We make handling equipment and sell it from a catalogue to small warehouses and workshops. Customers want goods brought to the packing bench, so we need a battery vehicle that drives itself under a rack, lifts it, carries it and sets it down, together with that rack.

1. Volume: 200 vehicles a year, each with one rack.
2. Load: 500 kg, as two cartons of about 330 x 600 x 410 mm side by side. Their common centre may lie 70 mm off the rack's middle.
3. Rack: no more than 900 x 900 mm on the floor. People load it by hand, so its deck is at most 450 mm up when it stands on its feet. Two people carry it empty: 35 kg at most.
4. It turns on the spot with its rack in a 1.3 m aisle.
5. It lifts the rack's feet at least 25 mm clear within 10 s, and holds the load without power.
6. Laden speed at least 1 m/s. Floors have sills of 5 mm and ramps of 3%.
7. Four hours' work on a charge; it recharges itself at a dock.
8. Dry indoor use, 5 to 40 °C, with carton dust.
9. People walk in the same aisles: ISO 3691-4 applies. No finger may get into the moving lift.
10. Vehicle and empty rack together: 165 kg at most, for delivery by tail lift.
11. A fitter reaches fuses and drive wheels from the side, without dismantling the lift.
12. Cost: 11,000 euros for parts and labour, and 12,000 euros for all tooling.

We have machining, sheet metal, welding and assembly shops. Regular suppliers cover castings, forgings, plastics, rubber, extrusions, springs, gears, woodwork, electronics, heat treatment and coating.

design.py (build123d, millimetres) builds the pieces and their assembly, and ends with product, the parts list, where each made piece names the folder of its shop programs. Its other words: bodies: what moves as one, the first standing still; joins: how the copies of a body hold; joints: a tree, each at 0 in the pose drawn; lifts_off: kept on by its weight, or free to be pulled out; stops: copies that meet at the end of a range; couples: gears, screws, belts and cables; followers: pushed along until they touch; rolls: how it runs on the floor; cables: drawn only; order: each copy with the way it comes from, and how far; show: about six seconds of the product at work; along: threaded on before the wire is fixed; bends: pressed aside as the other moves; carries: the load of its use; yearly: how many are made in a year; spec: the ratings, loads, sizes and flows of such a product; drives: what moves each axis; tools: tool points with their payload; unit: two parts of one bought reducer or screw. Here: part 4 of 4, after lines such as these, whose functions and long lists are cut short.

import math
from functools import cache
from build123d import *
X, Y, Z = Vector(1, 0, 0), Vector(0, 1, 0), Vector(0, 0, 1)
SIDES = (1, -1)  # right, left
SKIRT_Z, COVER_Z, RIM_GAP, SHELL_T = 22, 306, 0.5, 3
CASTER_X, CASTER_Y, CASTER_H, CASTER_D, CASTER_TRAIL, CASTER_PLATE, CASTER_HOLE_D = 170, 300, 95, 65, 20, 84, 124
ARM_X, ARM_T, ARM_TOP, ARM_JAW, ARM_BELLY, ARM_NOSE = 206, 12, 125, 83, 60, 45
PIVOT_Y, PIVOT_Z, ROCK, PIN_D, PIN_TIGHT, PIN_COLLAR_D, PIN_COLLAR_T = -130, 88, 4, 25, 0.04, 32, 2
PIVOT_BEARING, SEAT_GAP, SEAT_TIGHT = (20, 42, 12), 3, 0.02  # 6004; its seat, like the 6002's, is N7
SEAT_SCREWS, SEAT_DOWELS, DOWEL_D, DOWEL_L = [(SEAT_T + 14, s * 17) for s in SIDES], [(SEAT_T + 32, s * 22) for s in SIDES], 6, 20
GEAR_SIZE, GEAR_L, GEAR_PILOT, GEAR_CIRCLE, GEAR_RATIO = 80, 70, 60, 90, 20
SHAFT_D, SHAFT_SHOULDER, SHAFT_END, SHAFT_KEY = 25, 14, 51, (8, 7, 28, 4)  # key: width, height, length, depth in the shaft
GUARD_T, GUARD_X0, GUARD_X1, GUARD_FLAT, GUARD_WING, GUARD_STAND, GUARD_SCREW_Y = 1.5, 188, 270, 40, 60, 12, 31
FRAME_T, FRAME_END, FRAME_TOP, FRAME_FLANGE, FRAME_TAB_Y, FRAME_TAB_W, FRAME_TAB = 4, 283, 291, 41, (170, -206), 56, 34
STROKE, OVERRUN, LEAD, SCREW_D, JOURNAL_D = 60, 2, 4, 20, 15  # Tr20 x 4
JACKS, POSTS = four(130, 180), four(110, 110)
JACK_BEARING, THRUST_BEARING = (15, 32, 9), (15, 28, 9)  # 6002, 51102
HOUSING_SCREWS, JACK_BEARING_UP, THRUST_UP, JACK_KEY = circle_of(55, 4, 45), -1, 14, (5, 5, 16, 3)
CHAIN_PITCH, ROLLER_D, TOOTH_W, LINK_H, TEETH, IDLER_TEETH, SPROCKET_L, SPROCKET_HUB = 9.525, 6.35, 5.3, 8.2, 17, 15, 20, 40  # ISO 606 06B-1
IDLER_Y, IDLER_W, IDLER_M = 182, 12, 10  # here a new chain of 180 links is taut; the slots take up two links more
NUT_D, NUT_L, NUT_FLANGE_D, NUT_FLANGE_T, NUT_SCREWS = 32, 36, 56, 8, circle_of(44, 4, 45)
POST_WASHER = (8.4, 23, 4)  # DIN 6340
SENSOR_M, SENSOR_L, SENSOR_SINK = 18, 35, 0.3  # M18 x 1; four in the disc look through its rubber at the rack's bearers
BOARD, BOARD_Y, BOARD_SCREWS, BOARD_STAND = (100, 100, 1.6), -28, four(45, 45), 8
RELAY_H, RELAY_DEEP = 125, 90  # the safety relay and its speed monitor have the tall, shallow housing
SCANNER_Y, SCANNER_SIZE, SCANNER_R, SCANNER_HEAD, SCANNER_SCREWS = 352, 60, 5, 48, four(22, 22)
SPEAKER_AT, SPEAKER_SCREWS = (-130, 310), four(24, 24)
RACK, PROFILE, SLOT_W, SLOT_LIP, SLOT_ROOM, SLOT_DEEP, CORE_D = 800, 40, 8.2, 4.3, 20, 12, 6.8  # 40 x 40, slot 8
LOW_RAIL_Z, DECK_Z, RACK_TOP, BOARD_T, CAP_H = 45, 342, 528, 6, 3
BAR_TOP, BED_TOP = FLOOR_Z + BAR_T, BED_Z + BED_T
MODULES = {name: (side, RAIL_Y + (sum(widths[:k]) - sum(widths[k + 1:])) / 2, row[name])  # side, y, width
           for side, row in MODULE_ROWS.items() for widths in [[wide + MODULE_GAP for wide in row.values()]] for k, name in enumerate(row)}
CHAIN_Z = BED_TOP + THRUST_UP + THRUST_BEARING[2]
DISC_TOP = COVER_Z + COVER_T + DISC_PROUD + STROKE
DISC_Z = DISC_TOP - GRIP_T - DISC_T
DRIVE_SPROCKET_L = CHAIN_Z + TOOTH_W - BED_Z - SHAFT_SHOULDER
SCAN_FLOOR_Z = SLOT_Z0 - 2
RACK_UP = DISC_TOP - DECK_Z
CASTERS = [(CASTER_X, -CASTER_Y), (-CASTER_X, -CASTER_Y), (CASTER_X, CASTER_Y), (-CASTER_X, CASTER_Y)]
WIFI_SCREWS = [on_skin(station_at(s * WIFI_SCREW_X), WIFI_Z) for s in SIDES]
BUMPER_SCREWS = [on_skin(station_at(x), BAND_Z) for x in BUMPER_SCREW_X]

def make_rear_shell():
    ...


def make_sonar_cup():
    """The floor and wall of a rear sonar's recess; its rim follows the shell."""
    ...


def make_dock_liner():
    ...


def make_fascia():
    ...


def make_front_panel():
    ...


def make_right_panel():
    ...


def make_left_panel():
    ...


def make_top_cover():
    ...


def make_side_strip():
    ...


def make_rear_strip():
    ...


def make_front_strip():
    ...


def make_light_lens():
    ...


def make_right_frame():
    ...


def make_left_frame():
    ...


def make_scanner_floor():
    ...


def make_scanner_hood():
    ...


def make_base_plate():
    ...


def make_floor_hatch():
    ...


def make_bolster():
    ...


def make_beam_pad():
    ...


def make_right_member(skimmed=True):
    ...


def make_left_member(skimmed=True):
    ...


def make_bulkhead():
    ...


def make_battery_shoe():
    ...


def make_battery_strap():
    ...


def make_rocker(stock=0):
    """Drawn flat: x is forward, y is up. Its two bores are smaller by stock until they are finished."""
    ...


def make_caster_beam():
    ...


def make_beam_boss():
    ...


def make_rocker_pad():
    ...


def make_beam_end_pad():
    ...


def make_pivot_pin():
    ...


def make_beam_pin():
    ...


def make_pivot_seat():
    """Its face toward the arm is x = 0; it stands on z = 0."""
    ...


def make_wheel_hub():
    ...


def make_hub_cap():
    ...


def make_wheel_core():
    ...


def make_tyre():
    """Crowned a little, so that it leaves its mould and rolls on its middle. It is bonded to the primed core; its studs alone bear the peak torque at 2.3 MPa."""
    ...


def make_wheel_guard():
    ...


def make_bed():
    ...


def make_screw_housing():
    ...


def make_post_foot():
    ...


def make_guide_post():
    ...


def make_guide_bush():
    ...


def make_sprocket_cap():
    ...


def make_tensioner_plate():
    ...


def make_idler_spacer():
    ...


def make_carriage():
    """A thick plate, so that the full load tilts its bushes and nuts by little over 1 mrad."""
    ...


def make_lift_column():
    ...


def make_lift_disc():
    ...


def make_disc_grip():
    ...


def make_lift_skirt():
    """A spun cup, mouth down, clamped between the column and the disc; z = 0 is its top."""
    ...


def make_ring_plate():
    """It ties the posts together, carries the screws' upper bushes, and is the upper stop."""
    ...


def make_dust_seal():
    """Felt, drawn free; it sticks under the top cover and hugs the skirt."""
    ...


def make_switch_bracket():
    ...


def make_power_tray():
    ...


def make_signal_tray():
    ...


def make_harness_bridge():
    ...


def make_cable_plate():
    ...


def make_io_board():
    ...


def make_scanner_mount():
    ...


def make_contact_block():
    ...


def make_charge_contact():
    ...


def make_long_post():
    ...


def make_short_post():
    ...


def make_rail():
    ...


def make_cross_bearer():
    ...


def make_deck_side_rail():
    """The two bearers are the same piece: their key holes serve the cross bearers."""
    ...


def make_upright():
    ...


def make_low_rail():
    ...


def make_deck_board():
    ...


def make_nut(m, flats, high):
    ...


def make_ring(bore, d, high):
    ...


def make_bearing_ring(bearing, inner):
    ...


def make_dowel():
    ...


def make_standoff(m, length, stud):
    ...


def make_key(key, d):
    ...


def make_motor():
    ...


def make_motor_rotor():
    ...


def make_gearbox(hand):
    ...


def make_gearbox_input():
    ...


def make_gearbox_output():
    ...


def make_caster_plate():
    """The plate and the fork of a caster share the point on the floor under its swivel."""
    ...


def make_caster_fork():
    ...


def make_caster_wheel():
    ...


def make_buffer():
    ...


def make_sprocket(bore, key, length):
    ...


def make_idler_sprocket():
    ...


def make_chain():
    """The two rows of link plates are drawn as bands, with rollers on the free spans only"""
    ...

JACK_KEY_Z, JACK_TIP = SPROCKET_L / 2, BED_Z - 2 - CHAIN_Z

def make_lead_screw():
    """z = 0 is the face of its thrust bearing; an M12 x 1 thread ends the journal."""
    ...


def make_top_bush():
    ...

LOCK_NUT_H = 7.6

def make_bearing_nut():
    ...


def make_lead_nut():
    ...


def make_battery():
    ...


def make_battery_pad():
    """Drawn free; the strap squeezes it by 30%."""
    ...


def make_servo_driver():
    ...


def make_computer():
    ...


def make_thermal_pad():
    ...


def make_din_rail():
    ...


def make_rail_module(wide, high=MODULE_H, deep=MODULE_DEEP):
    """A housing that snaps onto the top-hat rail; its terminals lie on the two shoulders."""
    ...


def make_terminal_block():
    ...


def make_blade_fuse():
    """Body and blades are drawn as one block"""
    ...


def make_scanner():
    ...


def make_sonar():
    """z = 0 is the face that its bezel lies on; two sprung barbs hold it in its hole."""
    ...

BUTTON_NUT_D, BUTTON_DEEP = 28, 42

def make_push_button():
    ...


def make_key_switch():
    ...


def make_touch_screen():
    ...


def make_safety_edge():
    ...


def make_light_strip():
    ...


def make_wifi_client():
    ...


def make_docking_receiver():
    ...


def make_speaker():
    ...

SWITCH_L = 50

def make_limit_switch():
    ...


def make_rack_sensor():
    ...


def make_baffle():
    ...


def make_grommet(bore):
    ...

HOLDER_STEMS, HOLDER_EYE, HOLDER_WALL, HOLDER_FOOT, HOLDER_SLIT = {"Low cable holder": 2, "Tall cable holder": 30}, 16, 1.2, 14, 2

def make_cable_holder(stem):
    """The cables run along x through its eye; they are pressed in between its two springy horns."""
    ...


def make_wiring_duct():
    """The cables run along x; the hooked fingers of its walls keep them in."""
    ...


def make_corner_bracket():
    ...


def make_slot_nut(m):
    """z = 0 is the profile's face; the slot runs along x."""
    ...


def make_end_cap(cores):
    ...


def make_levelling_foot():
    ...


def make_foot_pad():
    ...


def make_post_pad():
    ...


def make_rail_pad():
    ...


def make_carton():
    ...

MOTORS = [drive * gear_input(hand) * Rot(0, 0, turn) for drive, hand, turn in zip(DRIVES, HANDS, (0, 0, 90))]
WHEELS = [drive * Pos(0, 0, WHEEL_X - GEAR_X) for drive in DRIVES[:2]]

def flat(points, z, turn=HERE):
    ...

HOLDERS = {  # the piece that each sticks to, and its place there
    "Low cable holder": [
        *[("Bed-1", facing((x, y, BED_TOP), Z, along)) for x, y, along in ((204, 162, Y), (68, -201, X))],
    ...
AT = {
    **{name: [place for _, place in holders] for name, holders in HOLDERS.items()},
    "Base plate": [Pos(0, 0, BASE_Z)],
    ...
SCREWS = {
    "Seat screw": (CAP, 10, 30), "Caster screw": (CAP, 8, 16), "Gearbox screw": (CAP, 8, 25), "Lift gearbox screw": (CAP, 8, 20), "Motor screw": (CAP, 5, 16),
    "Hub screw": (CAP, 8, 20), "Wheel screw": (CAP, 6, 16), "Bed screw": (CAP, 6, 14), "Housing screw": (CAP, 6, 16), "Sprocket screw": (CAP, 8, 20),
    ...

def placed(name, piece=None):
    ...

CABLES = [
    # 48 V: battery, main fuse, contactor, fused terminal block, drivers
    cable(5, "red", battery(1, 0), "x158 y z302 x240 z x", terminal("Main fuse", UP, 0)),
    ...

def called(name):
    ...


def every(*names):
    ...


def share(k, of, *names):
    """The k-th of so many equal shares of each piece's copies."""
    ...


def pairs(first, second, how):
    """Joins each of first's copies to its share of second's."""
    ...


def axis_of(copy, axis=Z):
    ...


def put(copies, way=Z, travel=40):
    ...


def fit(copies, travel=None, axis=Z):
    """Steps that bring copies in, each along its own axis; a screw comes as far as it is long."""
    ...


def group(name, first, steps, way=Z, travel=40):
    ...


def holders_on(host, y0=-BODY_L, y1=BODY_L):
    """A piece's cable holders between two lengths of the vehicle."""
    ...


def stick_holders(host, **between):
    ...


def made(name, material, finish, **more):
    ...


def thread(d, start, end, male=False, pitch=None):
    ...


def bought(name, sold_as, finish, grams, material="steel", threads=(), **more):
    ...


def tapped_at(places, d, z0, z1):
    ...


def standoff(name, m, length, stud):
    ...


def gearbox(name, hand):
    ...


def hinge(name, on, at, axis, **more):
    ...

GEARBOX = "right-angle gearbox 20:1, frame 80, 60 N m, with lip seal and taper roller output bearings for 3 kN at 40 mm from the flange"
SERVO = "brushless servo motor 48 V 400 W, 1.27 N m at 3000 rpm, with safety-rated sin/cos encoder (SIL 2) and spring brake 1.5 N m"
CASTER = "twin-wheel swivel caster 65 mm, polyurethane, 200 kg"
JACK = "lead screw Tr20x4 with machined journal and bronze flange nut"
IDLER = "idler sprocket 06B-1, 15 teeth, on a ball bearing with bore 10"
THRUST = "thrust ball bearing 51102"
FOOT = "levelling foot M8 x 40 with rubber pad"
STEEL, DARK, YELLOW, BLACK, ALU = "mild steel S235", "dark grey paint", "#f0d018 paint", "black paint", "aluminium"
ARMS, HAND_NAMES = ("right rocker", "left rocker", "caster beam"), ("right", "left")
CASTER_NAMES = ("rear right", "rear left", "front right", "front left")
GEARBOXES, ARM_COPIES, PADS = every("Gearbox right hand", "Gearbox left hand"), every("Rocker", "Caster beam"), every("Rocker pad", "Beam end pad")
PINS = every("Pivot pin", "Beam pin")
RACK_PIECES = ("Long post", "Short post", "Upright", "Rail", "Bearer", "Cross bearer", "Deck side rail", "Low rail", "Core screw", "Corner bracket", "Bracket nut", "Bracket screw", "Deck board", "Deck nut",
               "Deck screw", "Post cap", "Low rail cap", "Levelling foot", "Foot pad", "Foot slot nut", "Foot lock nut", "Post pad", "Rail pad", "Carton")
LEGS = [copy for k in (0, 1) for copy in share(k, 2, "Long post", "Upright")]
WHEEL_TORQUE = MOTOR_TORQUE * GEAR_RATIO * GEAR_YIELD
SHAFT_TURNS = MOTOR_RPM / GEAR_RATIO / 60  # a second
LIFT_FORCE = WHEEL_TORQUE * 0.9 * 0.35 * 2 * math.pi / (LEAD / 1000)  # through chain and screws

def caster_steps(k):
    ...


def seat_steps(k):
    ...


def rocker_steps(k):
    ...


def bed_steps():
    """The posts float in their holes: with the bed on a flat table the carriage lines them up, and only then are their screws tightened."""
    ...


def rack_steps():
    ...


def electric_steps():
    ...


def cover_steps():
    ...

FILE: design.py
def assembly_order():
    steps = [{"put": every("Base plate")}] + put(every("Bolster", "Beam pad", "Battery shoe")) + put(every("Bulkhead")) + put(every("Right side member"), X, 200) + put(every("Left side member"), -X, 200)
    steps += stick_holders("Left side member")
    steps += put(every("Seat dowel"), Z, 12) + rocker_steps(0) + rocker_steps(1)
    steps += group(ARMS[2], ARM_COPIES[2:], fit(every("Beam boss"), 35, -Z) + put([PADS[2]], X) + put([PADS[3]], -X) + seat_steps(2) + caster_steps(2) + caster_steps(3), Z, 150) + fit(every("Seat screw"))
    steps += bed_steps() + put(every("Tensioner plate")) + fit(every("Tensioner screw")) + put(every("Idler spacer")) + put(every("Idler race", "Idler sprocket")) + fit(every("Idler screw"))
    steps += [{"put": every("Chain"), "in_place": "wound"}]
    switches = []
    for k in (0, 1):
        switches += group(f"switch {k + 1}", share(k, 2, "Limit switch"), put([f"Switch nut-{k + 1}"], Y, 30), Y, 28) + put([f"Switch nut-{k + 3}"], -Y, 22)
    steps += group("switches", every("Switch bracket"), switches, -Y, 90) + fit(every("Switch bracket screw"))
    # The nuts float until the screws stand in their upper bushes; their screws go in through the ring plate.
    steps += group("ring", every("Ring plate"), put(every("Top bush"), Z, 10), Z, 80) + fit(every("Ring screw")) + fit(every("Nut screw"), 40)
    steps += put(every("Floor hatch"), -Z, 10) + fit(every("Hatch screw"))
    return steps + electric_steps() + cover_steps() + rack_steps()

if __name__ == "__main__":
    assembly = Compound(children=[
        *placed("Base plate", make_base_plate()),  # Base plate
        *placed("Floor hatch", make_floor_hatch()),  # Floor hatch
        *placed("Hatch screw"),  # Hatch screw, thread lock
        *placed("Bolster", make_bolster()),  # Bolster
        *placed("Beam pad", make_beam_pad()),  # Beam pad
        *placed("Right side member", make_right_member()),  # Right side member
        *placed("Left side member", make_left_member()),  # Left side member
        *placed("Bulkhead", make_bulkhead()),  # Bulkhead
        *placed("Battery shoe", make_battery_shoe()),  # Battery shoe
        *placed("Seat dowel", make_dowel()),  # Seat dowel
        *placed("Pivot seat", make_pivot_seat()),  # Pivot seat
        *placed("Seat screw"),  # Seat screw
        *placed("Pivot bearing outer", make_bearing_ring(PIVOT_BEARING, False)),  # Pivot bearing outer
        *placed("Pivot bearing inner", make_bearing_ring(PIVOT_BEARING, True)),  # Pivot bearing inner
        *placed("Pivot pin", make_pivot_pin()),  # Pivot pin
        *placed("Beam pin", make_beam_pin()),  # Beam pin
        *placed("Beam boss", make_beam_boss()),  # Beam boss
        *placed("Rocker", make_rocker()),  # Rocker
        *placed("Caster beam", make_caster_beam()),  # Caster beam
        *placed("Rocker pad", make_rocker_pad()),  # Rocker pad
        *placed("Beam end pad", make_beam_end_pad()),  # Beam end pad
        *placed("Caster plate", make_caster_plate()),  # Caster plate
        *placed("Caster fork", make_caster_fork()),  # Caster fork
        *placed("Caster wheel", make_caster_wheel()),  # Caster wheel
        *placed("Caster screw"),  # Caster screw, thread lock
        *placed("Gearbox right hand", make_gearbox(-1)),  # Gearbox right hand
        *placed("Gearbox left hand", make_gearbox(1)),  # Gearbox left hand
        *placed("Gearbox output", make_gearbox_output()),  # Gearbox output
        *placed("Gearbox input", make_gearbox_input()),  # Gearbox input
        *placed("Gearbox screw"),  # Gearbox screw, thread lock
        *placed("Lift gearbox screw"),  # Lift gearbox screw, thread lock
        *placed("Servo motor", make_motor()),  # Servo motor
        *placed("Servo rotor", make_motor_rotor()),  # Servo rotor
        *placed("Motor screw"),  # Motor screw, thread lock
        *placed("Shaft key", make_key(SHAFT_KEY, SHAFT_D)),  # Shaft key
        *placed("Wheel hub", make_wheel_hub()),  # Wheel hub
        *placed("Hub cap", make_hub_cap()),  # Hub cap
        *placed("Hub screw"),  # Hub screw, thread lock
        *placed("Wheel core", make_wheel_core()),  # Wheel core
        *placed("Tyre", make_tyre()),  # Tyre
        *placed("Wheel screw"),  # Wheel screw, thread lock
        *placed("Bed", make_bed()),  # Bed
        *placed("Bed screw"),  # Bed screw, thread lock
        *placed("Rubber buffer", make_buffer()),  # Rubber buffer
        *placed("Cable plate", make_cable_plate()),  # Cable plate
        *placed("Cable plate screw"),  # Cable plate screw, thread lock
        *placed("Motor grommet", make_grommet(7)),  # Motor grommet
        *placed("Encoder grommet", make_grommet(5)),  # Encoder grommet
        *placed("Screw housing", make_screw_housing()),  # Screw housing
        *placed("Housing screw"),  # Housing screw
        *placed("Jack bearing outer", make_bearing_ring(JACK_BEARING, False)),  # Jack bearing outer
        *placed("Jack bearing inner", make_bearing_ring(JACK_BEARING, True)),  # Jack bearing inner
        *placed("Thrust bearing lower", make_ring(THRUST_BEARING[0] + 1, THRUST_BEARING[1], 3)),  # Thrust bearing lower
        *placed("Thrust bearing upper", make_ring(THRUST_BEARING[0], THRUST_BEARING[1] - 0.2, THRUST_BEARING[2] - 3)),  # Thrust bearing upper
        *placed("Lead screw", make_lead_screw()),  # Lead screw
        *placed("Lead nut", make_lead_nut()),  # Lead nut
        *placed("Jack key", make_key(JACK_KEY, JOURNAL_D)),  # Jack key
        *placed("Jack sprocket", make_sprocket(JOURNAL_D, JACK_KEY, SPROCKET_L)),  # Jack sprocket
        *placed("Jack lock nut", make_bearing_nut()),  # Jack lock nut
        *placed("Motor sprocket", make_sprocket(SHAFT_D, SHAFT_KEY, DRIVE_SPROCKET_L)),  # Motor sprocket
        *placed("Sprocket cap", make_sprocket_cap()),  # Sprocket cap
        *placed("Sprocket screw"),  # Sprocket screw, thread lock
        *placed("Tensioner plate", make_tensioner_plate()),  # Tensioner plate
        *placed("Tensioner screw"),  # Tensioner screw
        *placed("Idler spacer", make_idler_spacer()),  # Idler spacer
        *placed("Idler race", make_ring(IDLER_M + 0.05, 18, IDLER_W)),  # Idler race
        *placed("Idler sprocket", make_idler_sprocket()),  # Idler sprocket
        *placed("Idler screw"),  # Idler screw, thread lock
        *placed("Chain", make_chain()),  # Chain
        *placed("Post foot", make_post_foot()),  # Post foot
        *placed("Guide post", make_guide_post()),  # Guide post
        *placed("Post washer", make_ring(*POST_WASHER)),  # Post washer
        *placed("Post screw"),  # Post screw
        *placed("Carriage", make_carriage()),  # Carriage
        *placed("Guide bush", make_guide_bush()),  # Guide bush
        *placed("Nut screw"),  # Nut screw
        *placed("Flag screw"),  # Flag screw, thread lock
        *placed("Lift column", make_lift_column()),  # Lift column
        *placed("Column screw"),  # Column screw
        *placed("Lift disc", make_lift_disc()),  # Lift disc
        *placed("Disc screw"),  # Disc screw
        *placed("Disc grip", make_disc_grip()),  # Disc grip
        *placed("Lift skirt", make_lift_skirt()),  # Lift skirt
        *placed("Rack sensor", make_rack_sensor()),  # Rack sensor
        *placed("Rack sensor nut", make_nut(SENSOR_M, 24, 4)),  # Rack sensor nut
        *placed("Top bush", make_top_bush()),  # Top bush
        *placed("Ring plate", make_ring_plate()),  # Ring plate
        *placed("Ring screw"),  # Ring screw, thread lock
        *placed("Dust seal", make_dust_seal()),  # Dust seal
        *placed("Switch bracket", make_switch_bracket()),  # Switch bracket
        *placed("Switch bracket screw"),  # Switch bracket screw, thread lock
        *placed("Limit switch", make_limit_switch()),  # Limit switch
        *placed("Switch nut", make_nut(12, 18, 6)),  # Switch nut
        *placed("Battery", make_battery()),  # Battery
        *placed("Battery pad", make_battery_pad()),  # Battery pad
        *placed("Battery strap", make_battery_strap()),  # Battery strap
        *placed("Strap screw"),  # Strap screw, thread lock
        *placed("Contact block", make_contact_block()),  # Contact block
        *placed("Block screw"),  # Block screw, thread lock
        *placed("Charge contact", make_charge_contact()),  # Charge contact
        *placed("Contact screw"),  # Contact screw, thread lock
        *placed("Terminal screw"),  # Terminal screw
        *placed("Power tray", make_power_tray()),  # Power tray
        *placed("Signal tray", make_signal_tray()),  # Signal tray
        *placed("Tray screw"),  # Tray screw, thread lock
        *placed("Harness bridge", make_harness_bridge()),  # Harness bridge
        *placed("Bridge screw"),  # Bridge screw, thread lock
        *placed("Wiring duct", make_wiring_duct()),  # Wiring duct
        *placed("Guard standoff", make_standoff(4, GUARD_STAND, 10)),  # Guard standoff
        *placed("Wheel guard", make_wheel_guard()),  # Wheel guard
        *placed("Guard screw"),  # Guard screw, thread lock
        *placed("Thermal pad", make_thermal_pad()),  # Thermal pad
        *placed("Servo driver", make_servo_driver()),  # Servo driver
        *placed("Driver screw"),  # Driver screw, thread lock
        *placed("Computer", make_computer()),  # Computer
        *placed("Computer screw"),  # Computer screw, thread lock
        *placed("Board standoff", make_standoff(3, BOARD_STAND, 5)),  # Board standoff
        *placed("IO board", make_io_board()),  # IO board
        *placed("Board screw"),  # Board screw
        *placed("DIN rail", make_din_rail()),  # DIN rail
        *placed("DIN rail screw"),  # DIN rail screw, thread lock
        *placed("Main fuse", make_rail_module(MODULES["Main fuse"][2])),  # Main fuse
        *placed("Control fuse", make_rail_module(MODULES["Control fuse"][2])),  # Control fuse
        *placed("Contactor", make_rail_module(MODULES["Contactor"][2])),  # Contactor
        *placed("Precharge relay", make_rail_module(MODULES["Precharge relay"][2])),  # Precharge relay
        *placed("Terminal block", make_terminal_block()),  # Terminal block
        *placed("Driver fuse", make_blade_fuse()),  # Driver fuse
        *placed("Brake relay", make_rail_module(MODULES["Brake relay"][2])),  # Brake relay
        *placed("Converter 24 V", make_rail_module(MODULES["Converter 24 V"][2])),  # Converter 24 V
        *placed("Converter 12 V", make_rail_module(MODULES["Converter 12 V"][2])),  # Converter 12 V
        *placed("Safety relay", make_rail_module(MODULES["Safety relay"][2], RELAY_H, RELAY_DEEP)),  # Safety relay
        *placed("Speed monitor", make_rail_module(MODULES["Speed monitor"][2], RELAY_H, RELAY_DEEP)),  # Speed monitor
        *placed("Scanner mount", make_scanner_mount()),  # Scanner mount
        *placed("Mount screw"),  # Mount screw
        *placed("Laser scanner", make_scanner()),  # Laser scanner
        *placed("Scanner screw"),  # Scanner screw
        *placed("Hood standoff", make_standoff(4, SCAN_FLOOR_Z - BED_TOP, 6)),  # Hood standoff
        *placed("Scanner floor", make_scanner_floor()),  # Scanner floor
        *placed("Scanner hood", make_scanner_hood()),  # Scanner hood
        *placed("Baffle", make_baffle()),  # Baffle
        *placed("Hood screw"),  # Hood screw, thread lock
        *placed("Speaker", make_speaker()),  # Speaker
        *placed("Speaker screw"),  # Speaker screw
        *placed("Right side frame", make_right_frame()),  # Right side frame
        *placed("Left side frame", make_left_frame()),  # Left side frame
        *placed("Frame screw"),  # Frame screw, thread lock
        *placed("Low cable holder", make_cable_holder(HOLDER_STEMS["Low cable holder"])),  # Low cable holder
        *placed("Tall cable holder", make_cable_holder(HOLDER_STEMS["Tall cable holder"])),  # Tall cable holder
        *placed("Cover standoff", make_standoff(4, COVER_Z - FRAME_TOP, 6)),  # Cover standoff
        *placed("Rear shell", make_rear_shell()),  # Rear shell
        *placed("Sonar cup", make_sonar_cup()),  # Sonar cup
        *placed("Dock liner", make_dock_liner()),  # Dock liner
        *placed("Right side panel", make_right_panel()),  # Right side panel
        *placed("Left side panel", make_left_panel()),  # Left side panel
        *placed("Front panel", make_front_panel()),  # Front panel
        *placed("Fascia", make_fascia()),  # Fascia
        *placed("Shell screw"),  # Shell screw, nylon lock patch
        *placed("Sonar", make_sonar()),  # Sonar
        *placed("Stop button", make_push_button()),  # Stop button
        *placed("Power button", make_push_button()),  # Power button
        *placed("Key switch", make_key_switch()),  # Key switch
        *placed("Button nut", make_ring(22, BUTTON_NUT_D, 7)),  # Button nut
        *placed("WiFi client", make_wifi_client()),  # WiFi client
        *placed("WiFi screw"),  # WiFi screw, nylon lock patch
        *placed("Docking receiver", make_docking_receiver()),  # Docking receiver
        *placed("Touch screen", make_touch_screen()),  # Touch screen
        *placed("Safety edge", make_safety_edge()),  # Safety edge
        *placed("Bumper screw"),  # Bumper screw, nylon lock patch
        *placed("Side rub strip", make_side_strip()),  # Side rub strip
        *placed("Front rub strip", make_front_strip()),  # Front rub strip
        *placed("Rear contact strip", make_rear_strip()),  # Rear contact strip
        *placed("Light lens", make_light_lens()),  # Light lens
        *placed("Light strip", make_light_strip()),  # Light strip
        *placed("Top cover", make_top_cover()),  # Top cover
        *placed("Cover screw"),  # Cover screw
        *placed("Long post", make_long_post()),  # Long post
        *placed("Short post", make_short_post()),  # Short post
        *placed("Upright", make_upright()),  # Upright
        *placed("Rail", make_rail()),  # Rail
        *placed("Bearer", make_deck_side_rail()),  # Bearer
        *placed("Cross bearer", make_cross_bearer()),  # Cross bearer
        *placed("Deck side rail", make_deck_side_rail()),  # Deck side rail
        *placed("Low rail", make_low_rail()),  # Low rail
        *placed("Core screw"),  # Core screw, thread lock
        *placed("Corner bracket", make_corner_bracket()),  # Corner bracket
        *placed("Bracket nut", make_slot_nut(6)),  # Bracket nut
        *placed("Bracket screw"),  # Bracket screw, thread lock
        *placed("Deck board", make_deck_board()),  # Deck board
        *placed("Deck nut", make_slot_nut(6)),  # Deck nut
        *placed("Deck screw"),  # Deck screw
        *placed("Post cap", make_end_cap((0,))),  # Post cap
        *placed("Low rail cap", make_end_cap((-PROFILE / 2, PROFILE / 2))),  # Low rail cap
        *placed("Levelling foot", make_levelling_foot()),  # Levelling foot
        *placed("Foot pad", make_foot_pad()),  # Foot pad
        *placed("Foot slot nut", make_slot_nut(8)),  # Foot slot nut
        *placed("Foot lock nut", make_nut(8, 13, 6.8)),  # Foot lock nut
        *placed("Post pad", make_post_pad()),  # Post pad
        *placed("Rail pad", make_rail_pad()),  # Rail pad
        *placed("Carton", make_carton()),  # Carton
    ])

product = {
    "name": "Under-ride lifting AGV (warehouse robot) with rack",
    "yearly": 200,
    "pieces": {
        **made("Base plate", STEEL, BLACK), **made("Bolster", STEEL, BLACK), **made("Beam pad", STEEL, BLACK), **made("Bulkhead", STEEL, BLACK),
        **made("Right side member", STEEL, BLACK), **made("Left side member", STEEL, BLACK), **made("Battery shoe", STEEL, BLACK), **made("Floor hatch", "steel DC01", BLACK),
        **made("Rocker", STEEL, DARK), **made("Caster beam", STEEL, DARK), **made("Rocker pad", STEEL, DARK), **made("Beam end pad", STEEL, DARK),
        **made("Pivot pin", "alloy steel 42CrMo4", "blackened steel"), **made("Pivot seat", "aluminium 6061-T6", ALU),
        **made("Beam pin", "alloy steel 42CrMo4", "blackened steel"), **made("Beam boss", "structural steel S355", DARK),
        **made("Wheel hub", "alloy steel 42CrMo4", "blackened steel"), **made("Hub cap", "steel C45", "zinc steel"),
        **made("Wheel core", "steel C45", "blackened steel"), **made("Tyre", "TPU", "#7a2a1c plastic"), **made("Wheel guard", "steel DC01", BLACK),
        **made("Bed", STEEL, "zinc steel"), **made("Screw housing", "steel C45", "blackened steel"), **made("Post foot", "aluminium 6061-T6", ALU),
        **made("Guide post", "hardened shaft steel", "chrome"), **made("Guide bush", "phosphor bronze", "bronze"),
        **made("Tensioner plate", STEEL, "zinc steel"), **made("Idler spacer", "steel C45", "zinc steel"), **made("Carriage", "aluminium 6061-T6", ALU),
        **made("Sprocket cap", "steel C45", "zinc steel"), **made("Lift skirt", "aluminium 5052-H32", BLACK),
        **made("Lift column", "aluminium 6061-T6", BLACK), **made("Lift disc", "aluminium 6061-T6", "#2c2c2e paint"), **made("Disc grip", "rubber NBR", "black rubber"),
        **made("Cable plate", STEEL, "zinc steel"),
        **made("Ring plate", "aluminium 5052-H32", BLACK), **made("Dust seal", "felt", "black rubber"), **made("Switch bracket", STEEL, "zinc steel"),
        **made("Battery strap", STEEL, "zinc steel"), **made("Contact block", "acetal (POM)", "black plastic"), **made("Charge contact", "brass C360", "nickel"),
        **made("Power tray", "aluminium 5052-H32", ALU), **made("Signal tray", "aluminium 5052-H32", ALU), **made("IO board", "FR4", "green plastic"),
        **made("Scanner mount", "aluminium 6061-T6", ALU), **made("Scanner floor", "aluminium 5052-H32", BLACK), **made("Scanner hood", "aluminium 5052-H32", BLACK),
        **made("Right side frame", STEEL, BLACK), **made("Left side frame", STEEL, BLACK), **made("Harness bridge", "steel DC01", "zinc steel"),
        **made("Sonar cup", "PA12", YELLOW), **made("Dock liner", "PA12", YELLOW),
        **made("Rear shell", "ABS", YELLOW), **made("Right side panel", "ABS", YELLOW), **made("Left side panel", "ABS", YELLOW), **made("Front panel", "ABS", YELLOW),
        **made("Fascia", "ABS", "#101216 paint"), **made("Light lens", "PC", "#1830ff plastic"), **made("Top cover", "aluminium 5052-H32", "#232325 paint"),
        **made("Side rub strip", "rubber EPDM", "black rubber"), **made("Front rub strip", "rubber EPDM", "black rubber"),
        **{name: spec for name in ("Long post", "Short post", "Upright", "Rail", "Cross bearer", "Deck side rail", "Low rail") for spec in made(name, "aluminium 6063-T6", ALU).values()},
        **made("Bearer", "aluminium 6063-T6", ALU, folder="deck_side_rail"),
        **made("Deck board", "plywood", "#1d5a40 paint"),
        **{called(name): {"bought": f"{standard} M{m}x{length}", "finish": "blackened steel"} for name, (standard, m, length) in SCREWS.items()},
        "Seat dowel": {"bought": f"ISO2338 {DOWEL_D}x{DOWEL_L}"},
        "Pivot bearing outer": {"bought": "BEARING 6004"}, "Pivot bearing inner": {"bought": "BEARING 6004"},
        "Jack bearing outer": {"bought": "BEARING 6002"}, "Jack bearing inner": {"bought": "BEARING 6002"},
        "Switch nut": {"bought": "ISO4035 M12x1"}, "Foot lock nut": {"bought": "ISO4032 M8"},
        **bought("Thrust bearing lower", THRUST, "steel", 9), **bought("Thrust bearing upper", THRUST, "steel", 14),
        **bought("Jack lock nut", "self-locking bearing nut GUK M12 x 1, with nylon insert", "zinc steel", 10, threads=[thread(12, (0, 0, 0), (0, 0, LOCK_NUT_H), pitch=1)]),
        **bought("Post washer", "thick hardened washer DIN 6340 for M8", "blackened steel", 11),
        **bought("Caster plate", CASTER, "zinc steel", 430), **bought("Caster fork", CASTER, "zinc steel", 400), **bought("Caster wheel", CASTER, "#7a2a1c plastic", 270, "polyurethane"),
        **gearbox("Gearbox right hand", -1), **gearbox("Gearbox left hand", 1), **bought("Gearbox input", GEARBOX, "steel", 140),
        **bought("Gearbox output", GEARBOX, "steel", 760, threads=[thread(8, (0, 0, SHAFT_END), (0, 0, SHAFT_END - 19))]),
        **bought("Servo motor", SERVO, BLACK, 1350, ALU), **bought("Servo rotor", SERVO, "steel", 420),
        **bought("Shaft key", "parallel key DIN 6885 A 8 x 7 x 28", "steel", 12), **bought("Jack key", "parallel key DIN 6885 A 5 x 5 x 16", "steel", 3),
        **bought("Rubber buffer", "rubber buffer 12 x 12 with M4 stud", "black rubber", 3, "rubber", [thread(4, (0, 0, 0), (0, 0, -6), True)]),
        **bought("Lead screw", JACK, "steel", 290, threads=[thread(12, (0, 0, JACK_TIP), (0, 0, JACK_TIP + 9.5), True, 1)]),
        **bought("Lead nut", JACK, "bronze", 265, "bronze", tapped_at(flat(NUT_SCREWS, 0), 5, 0, -NUT_FLANGE_T)),
        **bought("Jack sprocket", "sprocket 06B-1, 17 teeth, bore 15 with keyway, hub faced to 20", "blackened steel", 200),
        **bought("Motor sprocket", f"sprocket 06B-1, 17 teeth, bore 25 with keyway, hub faced to {DRIVE_SPROCKET_L:.1f}", "blackened steel", 150),
        **bought("Top bush", "self-lubricating flanged bush ISO 3547 12 x 14 x 6", "bronze", 3, "bronze"),
        **bought("Idler race", IDLER, "steel", 15), **bought("Idler sprocket", IDLER, "blackened steel", 75), **bought("Chain", "roller chain 06B-1, 180 links with connecting link", "blackened steel", 720),
        **bought("Limit switch", "inductive proximity switch M12, 24 V PNP, range 4 mm", "nickel", 30, "brass", [thread(12, (0, 0, -2), (0, 0, 6 - SWITCH_L), True, 1)]),
        **bought("Battery", "lithium battery pack 48 V 30 Ah with protection (BMS), thermistor, current shunt, CAN port, and a fused charge port that is dead without a charger", "#2a4f8f plastic", 13000, "battery"),
        **bought("Battery pad", "self-adhesive foam pad 90 x 110 x 8", "black rubber", 8, "foam"),
        **bought("Servo driver", "servo driver 48 V, 15 A, 40 A peak, CAN, with two-channel STO, 24 V logic supply, quick-stop and limit inputs, brake contact and ready contact", "#e8862a paint", 330, ALU),
        **bought("Thermal pad", "thermal pad 76 x 118 x 1", "grey rubber", 20, "silicone"),
        **bought("Computer", "fanless industrial computer 12 V 20 W", DARK, 700, ALU), **bought("DIN rail", "top-hat rail EN 60715 35 x 7.5", "zinc steel", 50),
        **bought("Main fuse", "fuse holder 14 x 51 with fuse 40 A, 80 V DC", "light grey plastic", 110, "plastic"),
        **bought("Control fuse", "fuse holder 10 x 38 with fuse 4 A, 80 V DC", "light grey plastic", 65, "plastic"),
        **bought("Contactor", "DC contactor 63 A with mirror contact, coil 24 V with suppressor", "light grey plastic", 260, "plastic"),
        **bought("Precharge relay", "precharge relay with resistor 47 ohm 10 W, coil 24 V", "light grey plastic", 80, "plastic"),
        **bought("Brake relay", "two-channel relay 24 V, 6 A, with force-guided contacts and suppressors", "yellow plastic", 90, "plastic"),
        **bought("Driver fuse", "blade fuse 20 A, 80 V DC", "yellow plastic", 2, "plastic"),
        **bought("Terminal block", "two-pole distribution terminal block 80 A, with three fused outputs", "grey plastic", 130, "plastic"),
        **bought("Converter 24 V", "DC converter 48 V to 24 V, 100 W", "dark grey plastic", 290, "plastic"),
        **bought("Converter 12 V", "DC converter 48 V to 12 V, 30 W", "dark grey plastic", 120, "plastic"),
        **bought("Safety relay", "configurable two-channel safety relay 24 V, 20 inputs, four safe outputs with delay, signal outputs, network port, 46 x 125 x 90", "yellow plastic", 290, "plastic"),
        **bought("Speed monitor", "safe speed monitor 24 V for two sin/cos encoders, looped through, with safe speed, direction, standstill and stop ramp (PL d), 22.5 x 125 x 90", "yellow plastic", 150, "plastic"),
        **bought("Rack sensor", "inductive proximity switch M18, short, flush, 24 V PNP, range 8 mm on all metals", "nickel", 40, "brass", [thread(SENSOR_M, (0, 0, -0.5), (0, 0, 3 - SENSOR_L), True, 1)]),
        **bought("Rack sensor nut", "thin nut M18 x 1 for proximity switches", "nickel", 8, "brass", [thread(SENSOR_M, (0, 0, 0), (0, 0, 4), pitch=1)]),
        **bought("Laser scanner", "2D laser scanner 270 degrees, 24 V 4 W, with two protective field outputs and field-set inputs", "black plastic", 250, "plastic", tapped_at(flat(SCANNER_SCREWS, 0), 4, 0, 8)),
        **bought("Speaker", "voice sounder 24 V 3 W", "black plastic", 90, "plastic", tapped_at(flat(SPEAKER_SCREWS, 0), 4, 0, 7)),
        **bought("Sonar", "snap-in ultrasonic sensor 18 mm, 5 V, serial bus", "dark grey plastic", 12, "plastic"),
        **bought("Stop button", "emergency stop button 22 mm, latching, two break contacts", "#c0281e plastic", 35, "plastic", [thread(22, (0, 0, 0), (0, 0, -18), True, 1)]),
        **bought("Power button", "latching push button 22 mm, 24 V", "#3f8a52 plastic", 35, "plastic", [thread(22, (0, 0, 0), (0, 0, -18), True, 1)]),
        **bought("Key switch", "key switch 22 mm, 24 V, three positions: reset (springs back), run, brake release", "chrome", 60, "zinc", [thread(22, (0, 0, 0), (0, 0, -18), True, 1)]),
        **bought("Button nut", "ring nut M22 x 1", "black plastic", 2, "plastic", [thread(22, (0, 0, 0), (0, 0, 7), pitch=1)]),
        **bought("WiFi client", "Wi-Fi client with built-in antenna, powered over its network cable", "white plastic", 90, "plastic", tapped_at(WIFI_SCREWS, 4, -SHELL_T, -10)),
        **bought("Docking receiver", "self-adhesive infrared docking receiver 5 V, with moulded-on lead", "#3a1410 plastic", 25, "plastic"),
        **bought("Touch screen", "snap-in touch screen 5 inch, USB", "black plastic", 260, "plastic"),
        **bought("Safety edge", "pressure-sensitive safety edge 28 x 10 on an aluminium carrier", "black rubber", 260, "rubber", tapped_at(BUMPER_SCREWS, 4, 0, 6.5)),
        **bought("Rear contact strip", "self-adhesive pressure-sensitive switching strip 28 x 3, four-wire", "black rubber", 30, "rubber"),
        **bought("Wiring duct", "self-adhesive slotted wiring duct 60 x 15, with retaining fingers", "grey plastic", 30, "plastic"),
        **bought("Light strip", "self-adhesive flexible LED light, blue, 24 V 2 W", "#1830ff plastic", 20, "plastic"),
        **bought("Baffle", "self-adhesive black foam block 50 x 14 x 28", "black rubber", 1, "foam"),
        **bought("Motor grommet", "split strain relief grommet for cable 7, hole 12", "black rubber", 1, "rubber"),
        **bought("Encoder grommet", "split strain relief grommet for cable 5, hole 12", "black rubber", 1, "rubber"),
        **{name: spec for name, stem in HOLDER_STEMS.items() for spec in bought(name, f"self-adhesive cable holder, open eye 16, stand-off {stem}", "white plastic", 1, "plastic").values()},
        **standoff("Guard standoff", 4, GUARD_STAND, 10), **standoff("Board standoff", 3, BOARD_STAND, 5),
        **standoff("Hood standoff", 4, SCAN_FLOOR_Z - BED_TOP, 6), **standoff("Cover standoff", 4, COVER_Z - FRAME_TOP, 6),
        **bought("Corner bracket", "die-cast corner bracket 35 x 35 x 28", ALU, 30, ALU),
        **{name: spec for name, m in (("Bracket nut", 6), ("Deck nut", 6), ("Foot slot nut", 8))
           for spec in bought(name, f"T-slot nut M{m} for slot 8", "zinc steel", 14, threads=[thread(m, (0, 0, -1), (0, 0, -10.5))]).values()},
        **bought("Post cap", "end cap for 40 x 40 profile", "black plastic", 5, "plastic"), **bought("Low rail cap", "end cap for 40 x 80 profile", "black plastic", 10, "plastic"),
        **bought("Levelling foot", FOOT, "chrome", 90, threads=[thread(8, (0, 0, 24), (0, 0, LOW_RAIL_Z + SLOT_DEEP - 1), True)]), **bought("Foot pad", FOOT, "#b8402e plastic", 9, "rubber"),
        **bought("Post pad", "self-adhesive matt foam tape, 52 wide", "black rubber", 1, "foam"), **bought("Rail pad", "self-adhesive matt foam tape, 80 wide", "black rubber", 12, "foam"),
        **bought("Carton", "carton of goods", "#a07c52 paint", 2000, "card", prop=True),
    },
    "bodies": {
        "chassis": ["Base plate-1"],
        **{ARMS[k]: [ARM_COPIES[k], PADS[k], GEARBOXES[k], PINS[k], *share(k, 3, "Pivot bearing inner", "Servo motor", "Motor screw"), *share(k, 2, "Gearbox screw"),
                     *share(k, 4, "Caster plate", "Caster screw")] for k in (0, 1)},
        ARMS[2]: [ARM_COPIES[2], *PADS[2:], "Beam boss-1", PINS[2], *share(2, 3, "Pivot bearing inner"), *share(1, 2, "Caster plate", "Caster screw")],
        **{f"{hand} wheel": share(k, 3, "Gearbox output", "Shaft key") + share(k, 2, "Wheel hub", "Hub cap", "Hub screw", "Wheel core", "Tyre", "Wheel screw") for k, hand in enumerate(HAND_NAMES)},
        **{f"{name} rotor": share(k, 3, "Servo rotor", "Gearbox input") for k, name in enumerate((*HAND_NAMES, "lift"))},
        **{f"{name} swivel": share(k, 4, "Caster fork") for k, name in enumerate(CASTER_NAMES)},
        **{f"{name} caster": share(k, 4, "Caster wheel") for k, name in enumerate(CASTER_NAMES)},
        "lift": every("Carriage", "Guide bush", "Lead nut", "Nut screw", "Flag screw", "Lift column", "Column screw", "Lift skirt", "Lift disc", "Disc grip", "Disc screw",
                      "Rack sensor", "Rack sensor nut") + holders_on("Carriage"),
        "lift shaft": share(2, 3, "Gearbox output", "Shaft key") + every("Motor sprocket", "Sprocket cap", "Sprocket screw"),
        **{f"screw {k + 1}": share(k, 4, "Lead screw", "Jack key", "Jack sprocket", "Thrust bearing upper", "Jack bearing inner", "Jack lock nut") for k in range(4)},
        "idler": every("Idler sprocket"),
        "rack": every(*RACK_PIECES),
    },
    "joins": [
        # MAG fillet welds
        *pairs(every("Bolster", "Beam pad", "Right side member", "Left side member", "Bulkhead", "Battery shoe"), every("Base plate"), "weld"),
        *[[member, other, "weld"] for member in every("Right side member", "Left side member") for other in every("Bolster", "Bulkhead")],
        *pairs(PADS[:2], ARM_COPIES[:2], "weld"), *pairs(PADS[2:] + every("Beam boss"), ARM_COPIES[2:], "weld"),
        *pairs(PINS, every("Rocker", "Beam boss"), "press"), *pairs(every("Pivot bearing inner"), PINS, "press"), *pairs(every("Pivot bearing outer"), every("Pivot seat"), "press"),
        *pairs(every("Seat dowel"), ["Bolster-1", "Bolster-1", "Beam pad-1"], "press"), *pairs(every("Jack bearing outer"), every("Screw housing"), "press"),
        *pairs(every("Guide bush"), every("Carriage"), "press"), *pairs(every("Top bush"), every("Ring plate"), "press"), *pairs(every("Driver fuse"), every("Terminal block"), "press"),
        *pairs(every("Tyre"), every("Wheel core"), "overmould"),
        ["Dust seal-1", "Top cover-1", "glue"], ["Disc grip-1", "Lift disc-1", "glue"], ["Baffle-1", "Scanner floor-1", "glue"],
        ["Battery pad-1", "Battery-1", "glue"], *pairs(every("Light lens"), every("Fascia"), "glue"), *pairs(every("Light strip"), every("Light lens"), "glue"),
        *pairs(every("Side rub strip"), every("Right side panel", "Left side panel"), "glue"), *pairs(every("Front rub strip"), every("Front panel"), "glue"),
        *pairs(every("Rear contact strip", "Sonar cup", "Dock liner"), every("Rear shell"), "glue"), ["Docking receiver-1", "Dock liner-1", "glue"], ["Wiring duct-1", "Harness bridge-1", "glue"],
        *pairs(every("Sonar")[:4], every("Front panel"), "snap"), *pairs(every("Sonar")[4:], every("Sonar cup"), "snap"), ["Touch screen-1", "Left side panel-1", "snap"],
        *[[f"{name}-1", f"DIN rail-{SIDES.index(side) + 1}", "snap"] for name, (side, _, _) in MODULES.items()],
        *pairs(every("Post cap"), ["Short post-1", "Short post-2", "Long post-2", "Long post-1", "Short post-1", "Short post-2"], "press"), *pairs(every("Low rail cap"), every("Low rail"), "press"),
        *[[copy, host, "glue"] for name, holders in HOLDERS.items() for copy, (host, _) in zip(every(name), holders)],
        *pairs(every("Post pad"), LEGS, "glue"), *pairs(every("Rail pad"), every("Low rail"), "glue"), *pairs(every("Carton"), every("Deck board"), "rests"),
    ],
    "joints": [
        *[hinge(ARMS[k], "chassis", (s * ARM_X, PIVOT_Y, PIVOT_Z), X, range=[-ROCK, ROCK]) for k, s in enumerate(SIDES)],
        hinge(ARMS[2], "chassis", (0, CASTER_Y, PIVOT_Z), Y, range=[-ROCK, ROCK]),
        *[hinge(f"{hand} wheel", ARMS[k], WHEELS[k].position, X) for k, hand in enumerate(HAND_NAMES)],
        *[hinge(f"{name} rotor", on, MOTORS[k].position, axis_of(f"Servo rotor-{k + 1}", -Z)) for k, (name, on) in enumerate((*zip(HAND_NAMES, ARMS), ("lift", "chassis")))],
        *[hinge(f"{name} swivel", ARMS[min(k, 2)], (*CASTERS[k], CASTER_H), Z) for k, name in enumerate(CASTER_NAMES)],
        *[hinge(f"{name} caster", f"{name} swivel", AT["Caster wheel"][k].position, X) for k, name in enumerate(CASTER_NAMES)],
        {"name": "lift", "type": "slide", "on": "chassis", "moves": "lift", "at": [0, 0, DISC_Z], "axis": list(Z), "range": [-STROKE - OVERRUN, OVERRUN]},
        hinge("lift shaft", "chassis", (0, 0, CHAIN_Z), Z), hinge("idler", "chassis", (0, IDLER_Y, CHAIN_Z), Z),
        *[hinge(f"screw {k + 1}", "chassis", (x, y, CHAIN_Z), Z) for k, (x, y) in enumerate(JACKS)],
        # The rack has no guide: it rests on the disc
        {"name": "rack", "type": "slide", "on": "chassis", "moves": "rack", "at": [0, 0, DISC_TOP], "axis": list(Z), "range": [-RACK_UP, OVERRUN], "lifts_off": True},
    ],
    "stops": [
        {"joint": "lift", "at": OVERRUN, "between": ["Carriage-1", "Ring plate-1"]}, {"joint": "lift", "at": -STROKE - OVERRUN, "between": ["Guide bush-1", "Post foot-1"]},
        *[{"joint": ARMS[k], "at": way * ROCK, "between": [ARM_COPIES[k], "Bed-1"]} for k in range(3) for way in SIDES],
    ],
    "bends": [[buffer, ARM_COPIES[k // 2]] for k, buffer in enumerate(every("Rubber buffer"))],
    "couples": [
        *[{"follows": f"{name} rotor", "drive": drive, "ratio": GEAR_RATIO, "between": share(k, 3, "Gearbox input", "Gearbox output"), "unit": True}
          for k, (name, drive) in enumerate((("right", "right wheel"), ("left", "left wheel"), ("lift", "lift shaft")))],
        # The motor drives the chain, the chain the screws, and they the carriage; these couples run the other way
        *[{"follows": f"screw {k + 1}", "drive": "lift", "ratio": -360 / LEAD, "between": share(k, 4, "Lead screw", "Lead nut"), "unit": True} for k in range(4)],
        *[{"follows": joint, "drive": "screw 1", "between": [wheel, "Jack sprocket-1"], "belt": "Chain-1", "crossed": True} for joint, wheel in (("lift shaft", "Motor sprocket-1"), ("idler", "Idler sprocket-1"))],
    ],
    "followers": [{"joint": "rack", "between": ["Bearer-1", "Disc grip-1"], "toward": -1}],
    "drives": [
        *[{"joint": f"{hand} wheel", "by": share(k, 3, "Servo motor", "Servo rotor"), "rated": round(WHEEL_TORQUE, 1), "peak": 60, "speed": 360 * SHAFT_TURNS, "brake": True} for k, hand in enumerate(HAND_NAMES)],
        # The wheels' peak is their gearboxes' limit, and the lift's is the current set in its driver.
        {"joint": "lift", "by": share(2, 3, "Servo motor", "Servo rotor"), "rated": round(LIFT_FORCE, -2), "peak": 2 * round(LIFT_FORCE, -2), "speed": LEAD * SHAFT_TURNS, "brake": True},
    ],
    "tools": [{"on": "Lift disc-1", "at": [0, 0, DISC_TOP], "payload_kg": 500}],
    "rolls": {"along": list(Y), "wheels": [*[[f"{hand} wheel", f"Tyre-{k + 1}"] for k, hand in enumerate(HAND_NAMES)], *[[f"{name} caster", f"Caster wheel-{k + 1}"] for k, name in enumerate(CASTER_NAMES)]]},
    # The load comes through the disc's rubber face. The side members, welded along the base plate, bridge the wheel wells and carry it to the pivots.
    "carries": [{"on": ["Lift disc-1"], "newtons": 4900}],

    # Rails: 48 V from the battery, main fuse 40 A, 6 mm2; behind the contactor it feeds three drivers (each 9 A rated, 27 A for 3 s, 2 x 2.5 mm2 behind its own 20 A fuse).
    #   The lift and the wheels never run together. The control fuse, 4 A, guards the 1 mm2 leads to both converters and the precharge relay.
    #   24 V, 4 A from its converter (2.8 A drawn): the drivers' logic and encoders, brakes, IO board, safety relay, speed monitor, coils, scanner, lights, speaker, limit switches, rack sensors.
    #   12 V, 2.5 A: computer. 5 V, 0.5 A on the IO board: sonars and docking receiver. The screen and the Wi-Fi client draw from the computer's sockets.
    # Drivers 1, 2, 3 run the right wheel, left wheel and lift: an orange cable for phases and brake, a green one for the encoder. Logic and encoders stay alive in every stop.
    #   A brake lifts only while both the brake relay and its own driver's brake contact are closed (white cables). So a driver that trips, loses its fuse or misses the computer
    #   on the bus closes its brake, and the computer sets the wheels' brakes whenever the vehicle lifts, waits or charges.
    #   Both limit switches go straight to the lift's driver. It has rated torque downward too (13 N m free the screws from the upper stop),
    #   and a third of it only in the last 5 mm, which the screws' radial bearings bear at the lower stop. From its plug their signals go on to the safety relay.
    # Stop buttons, safety edge, rear contact strips, the scanner's two field outputs, speed monitor, ready contacts, limit switches and rack sensors go by yellow cables to the safety relay.
    #   Its four safe outputs are STO A and STO B of all drivers, the brake relay and the contactor; it reads the last two back, and won't start if one has stuck.
    #   Scanner: the quick-stop line in the STO cable brakes the motors at 1 m/s2, into the battery, in 0.81 m from 1.18 m/s. At rest STO is taken away and the brakes close.
    #     The speed monitor follows that ramp on both wheels' encoders, and drops STO and the brakes as soon as a wheel is 0.1 m/s over it: laden, the vehicle then stands
    #     after 0.89 m if the ramp never began, and after 1.03 m at worst. The contactor stays closed, and after a good stop it goes on by itself 2 s after the field has cleared.
    #   The measured speed picks the field: 1400 long up to 1.2 m/s, 450 up to 0.3 m/s, each with 0.3 m for a foot ahead of its shin and the scanner's error, and 200 at creep speed.
    #     It is 900 wide; only while the disc is down and the rack sensors are clear is it 680, to pass between the rack's legs. In travel the ramps are 0.5 m/s2, but a laden start is at 0.25.
    #   Creep speed is 0.05 m/s, and the monitor trips at 0.06: laden, with 50 ms of delay, the brakes then stop it in 4.5 mm, within the safety edge's travel.
    #     Backward the monitor allows creep speed only. It backs only to dock, unladen, with its thrust limited to 150 N.
    #   Stop button, edge, strips, too high a speed or an open ready contact: STO and the brake relay drop at once, and then the contactor. Only the key switch resets them.
    #   Before the contactor closes, the precharge relay fills the drivers' capacitors through 47 ohm for 1 s (1.2 A); the ready contacts count from 0.5 s after that.
    #   With the disc up the wheels run only while all four rack sensors see their bearers. A rack that lies over 25 off the middle, or heels, stops them and is set down again.
    #   The disc meets the bearers after 28 mm. From 30 mm on the computer lets the lift rise only while all four sensors see them; it may always go down.
    #   The key switch's release position holds STO off and feeds the two wheels' brakes directly, by a pole each, so that the vehicle can be pushed.
    # The power button switches the battery's management board, which also takes the charging contacts. It reports charge, current, temperature and warnings to the computer,
    #   which goes to the dock at 15%, and parks and switches off at 8%: that leaves enough to lift the brakes. There is no fan.
    # IO board inputs, by grey cables: the safety relay's three signal outputs (stopped, lift up, lift down), two sonar buses, the docking receiver.
    # The harness is laid and tested before any cover goes on. A cover holds only its own leads, which unplug behind the side panels. The rack sensors' lead hangs in a loop for the stroke.
    # No cable lies in the way of the battery, a fuse, a wheel or a gearmotor. Plugs, lugs, and the ties between the holders are left out
    "cables": CABLES,
    "order": assembly_order(),
    "show": [{"move": {"roll": 600}, "seconds": 1.5}, {"move": {"lift": -STROKE}, "seconds": 1.5}, {"light": True, "seconds": 0.5},
             {"move": {"lift": 0}, "seconds": 1.5}, {"move": {"roll": 1200}, "seconds": 1.5}],
    "spec": {"grams": 148000, "volts": 48, "watts": 300, "run_hours": 4},
}
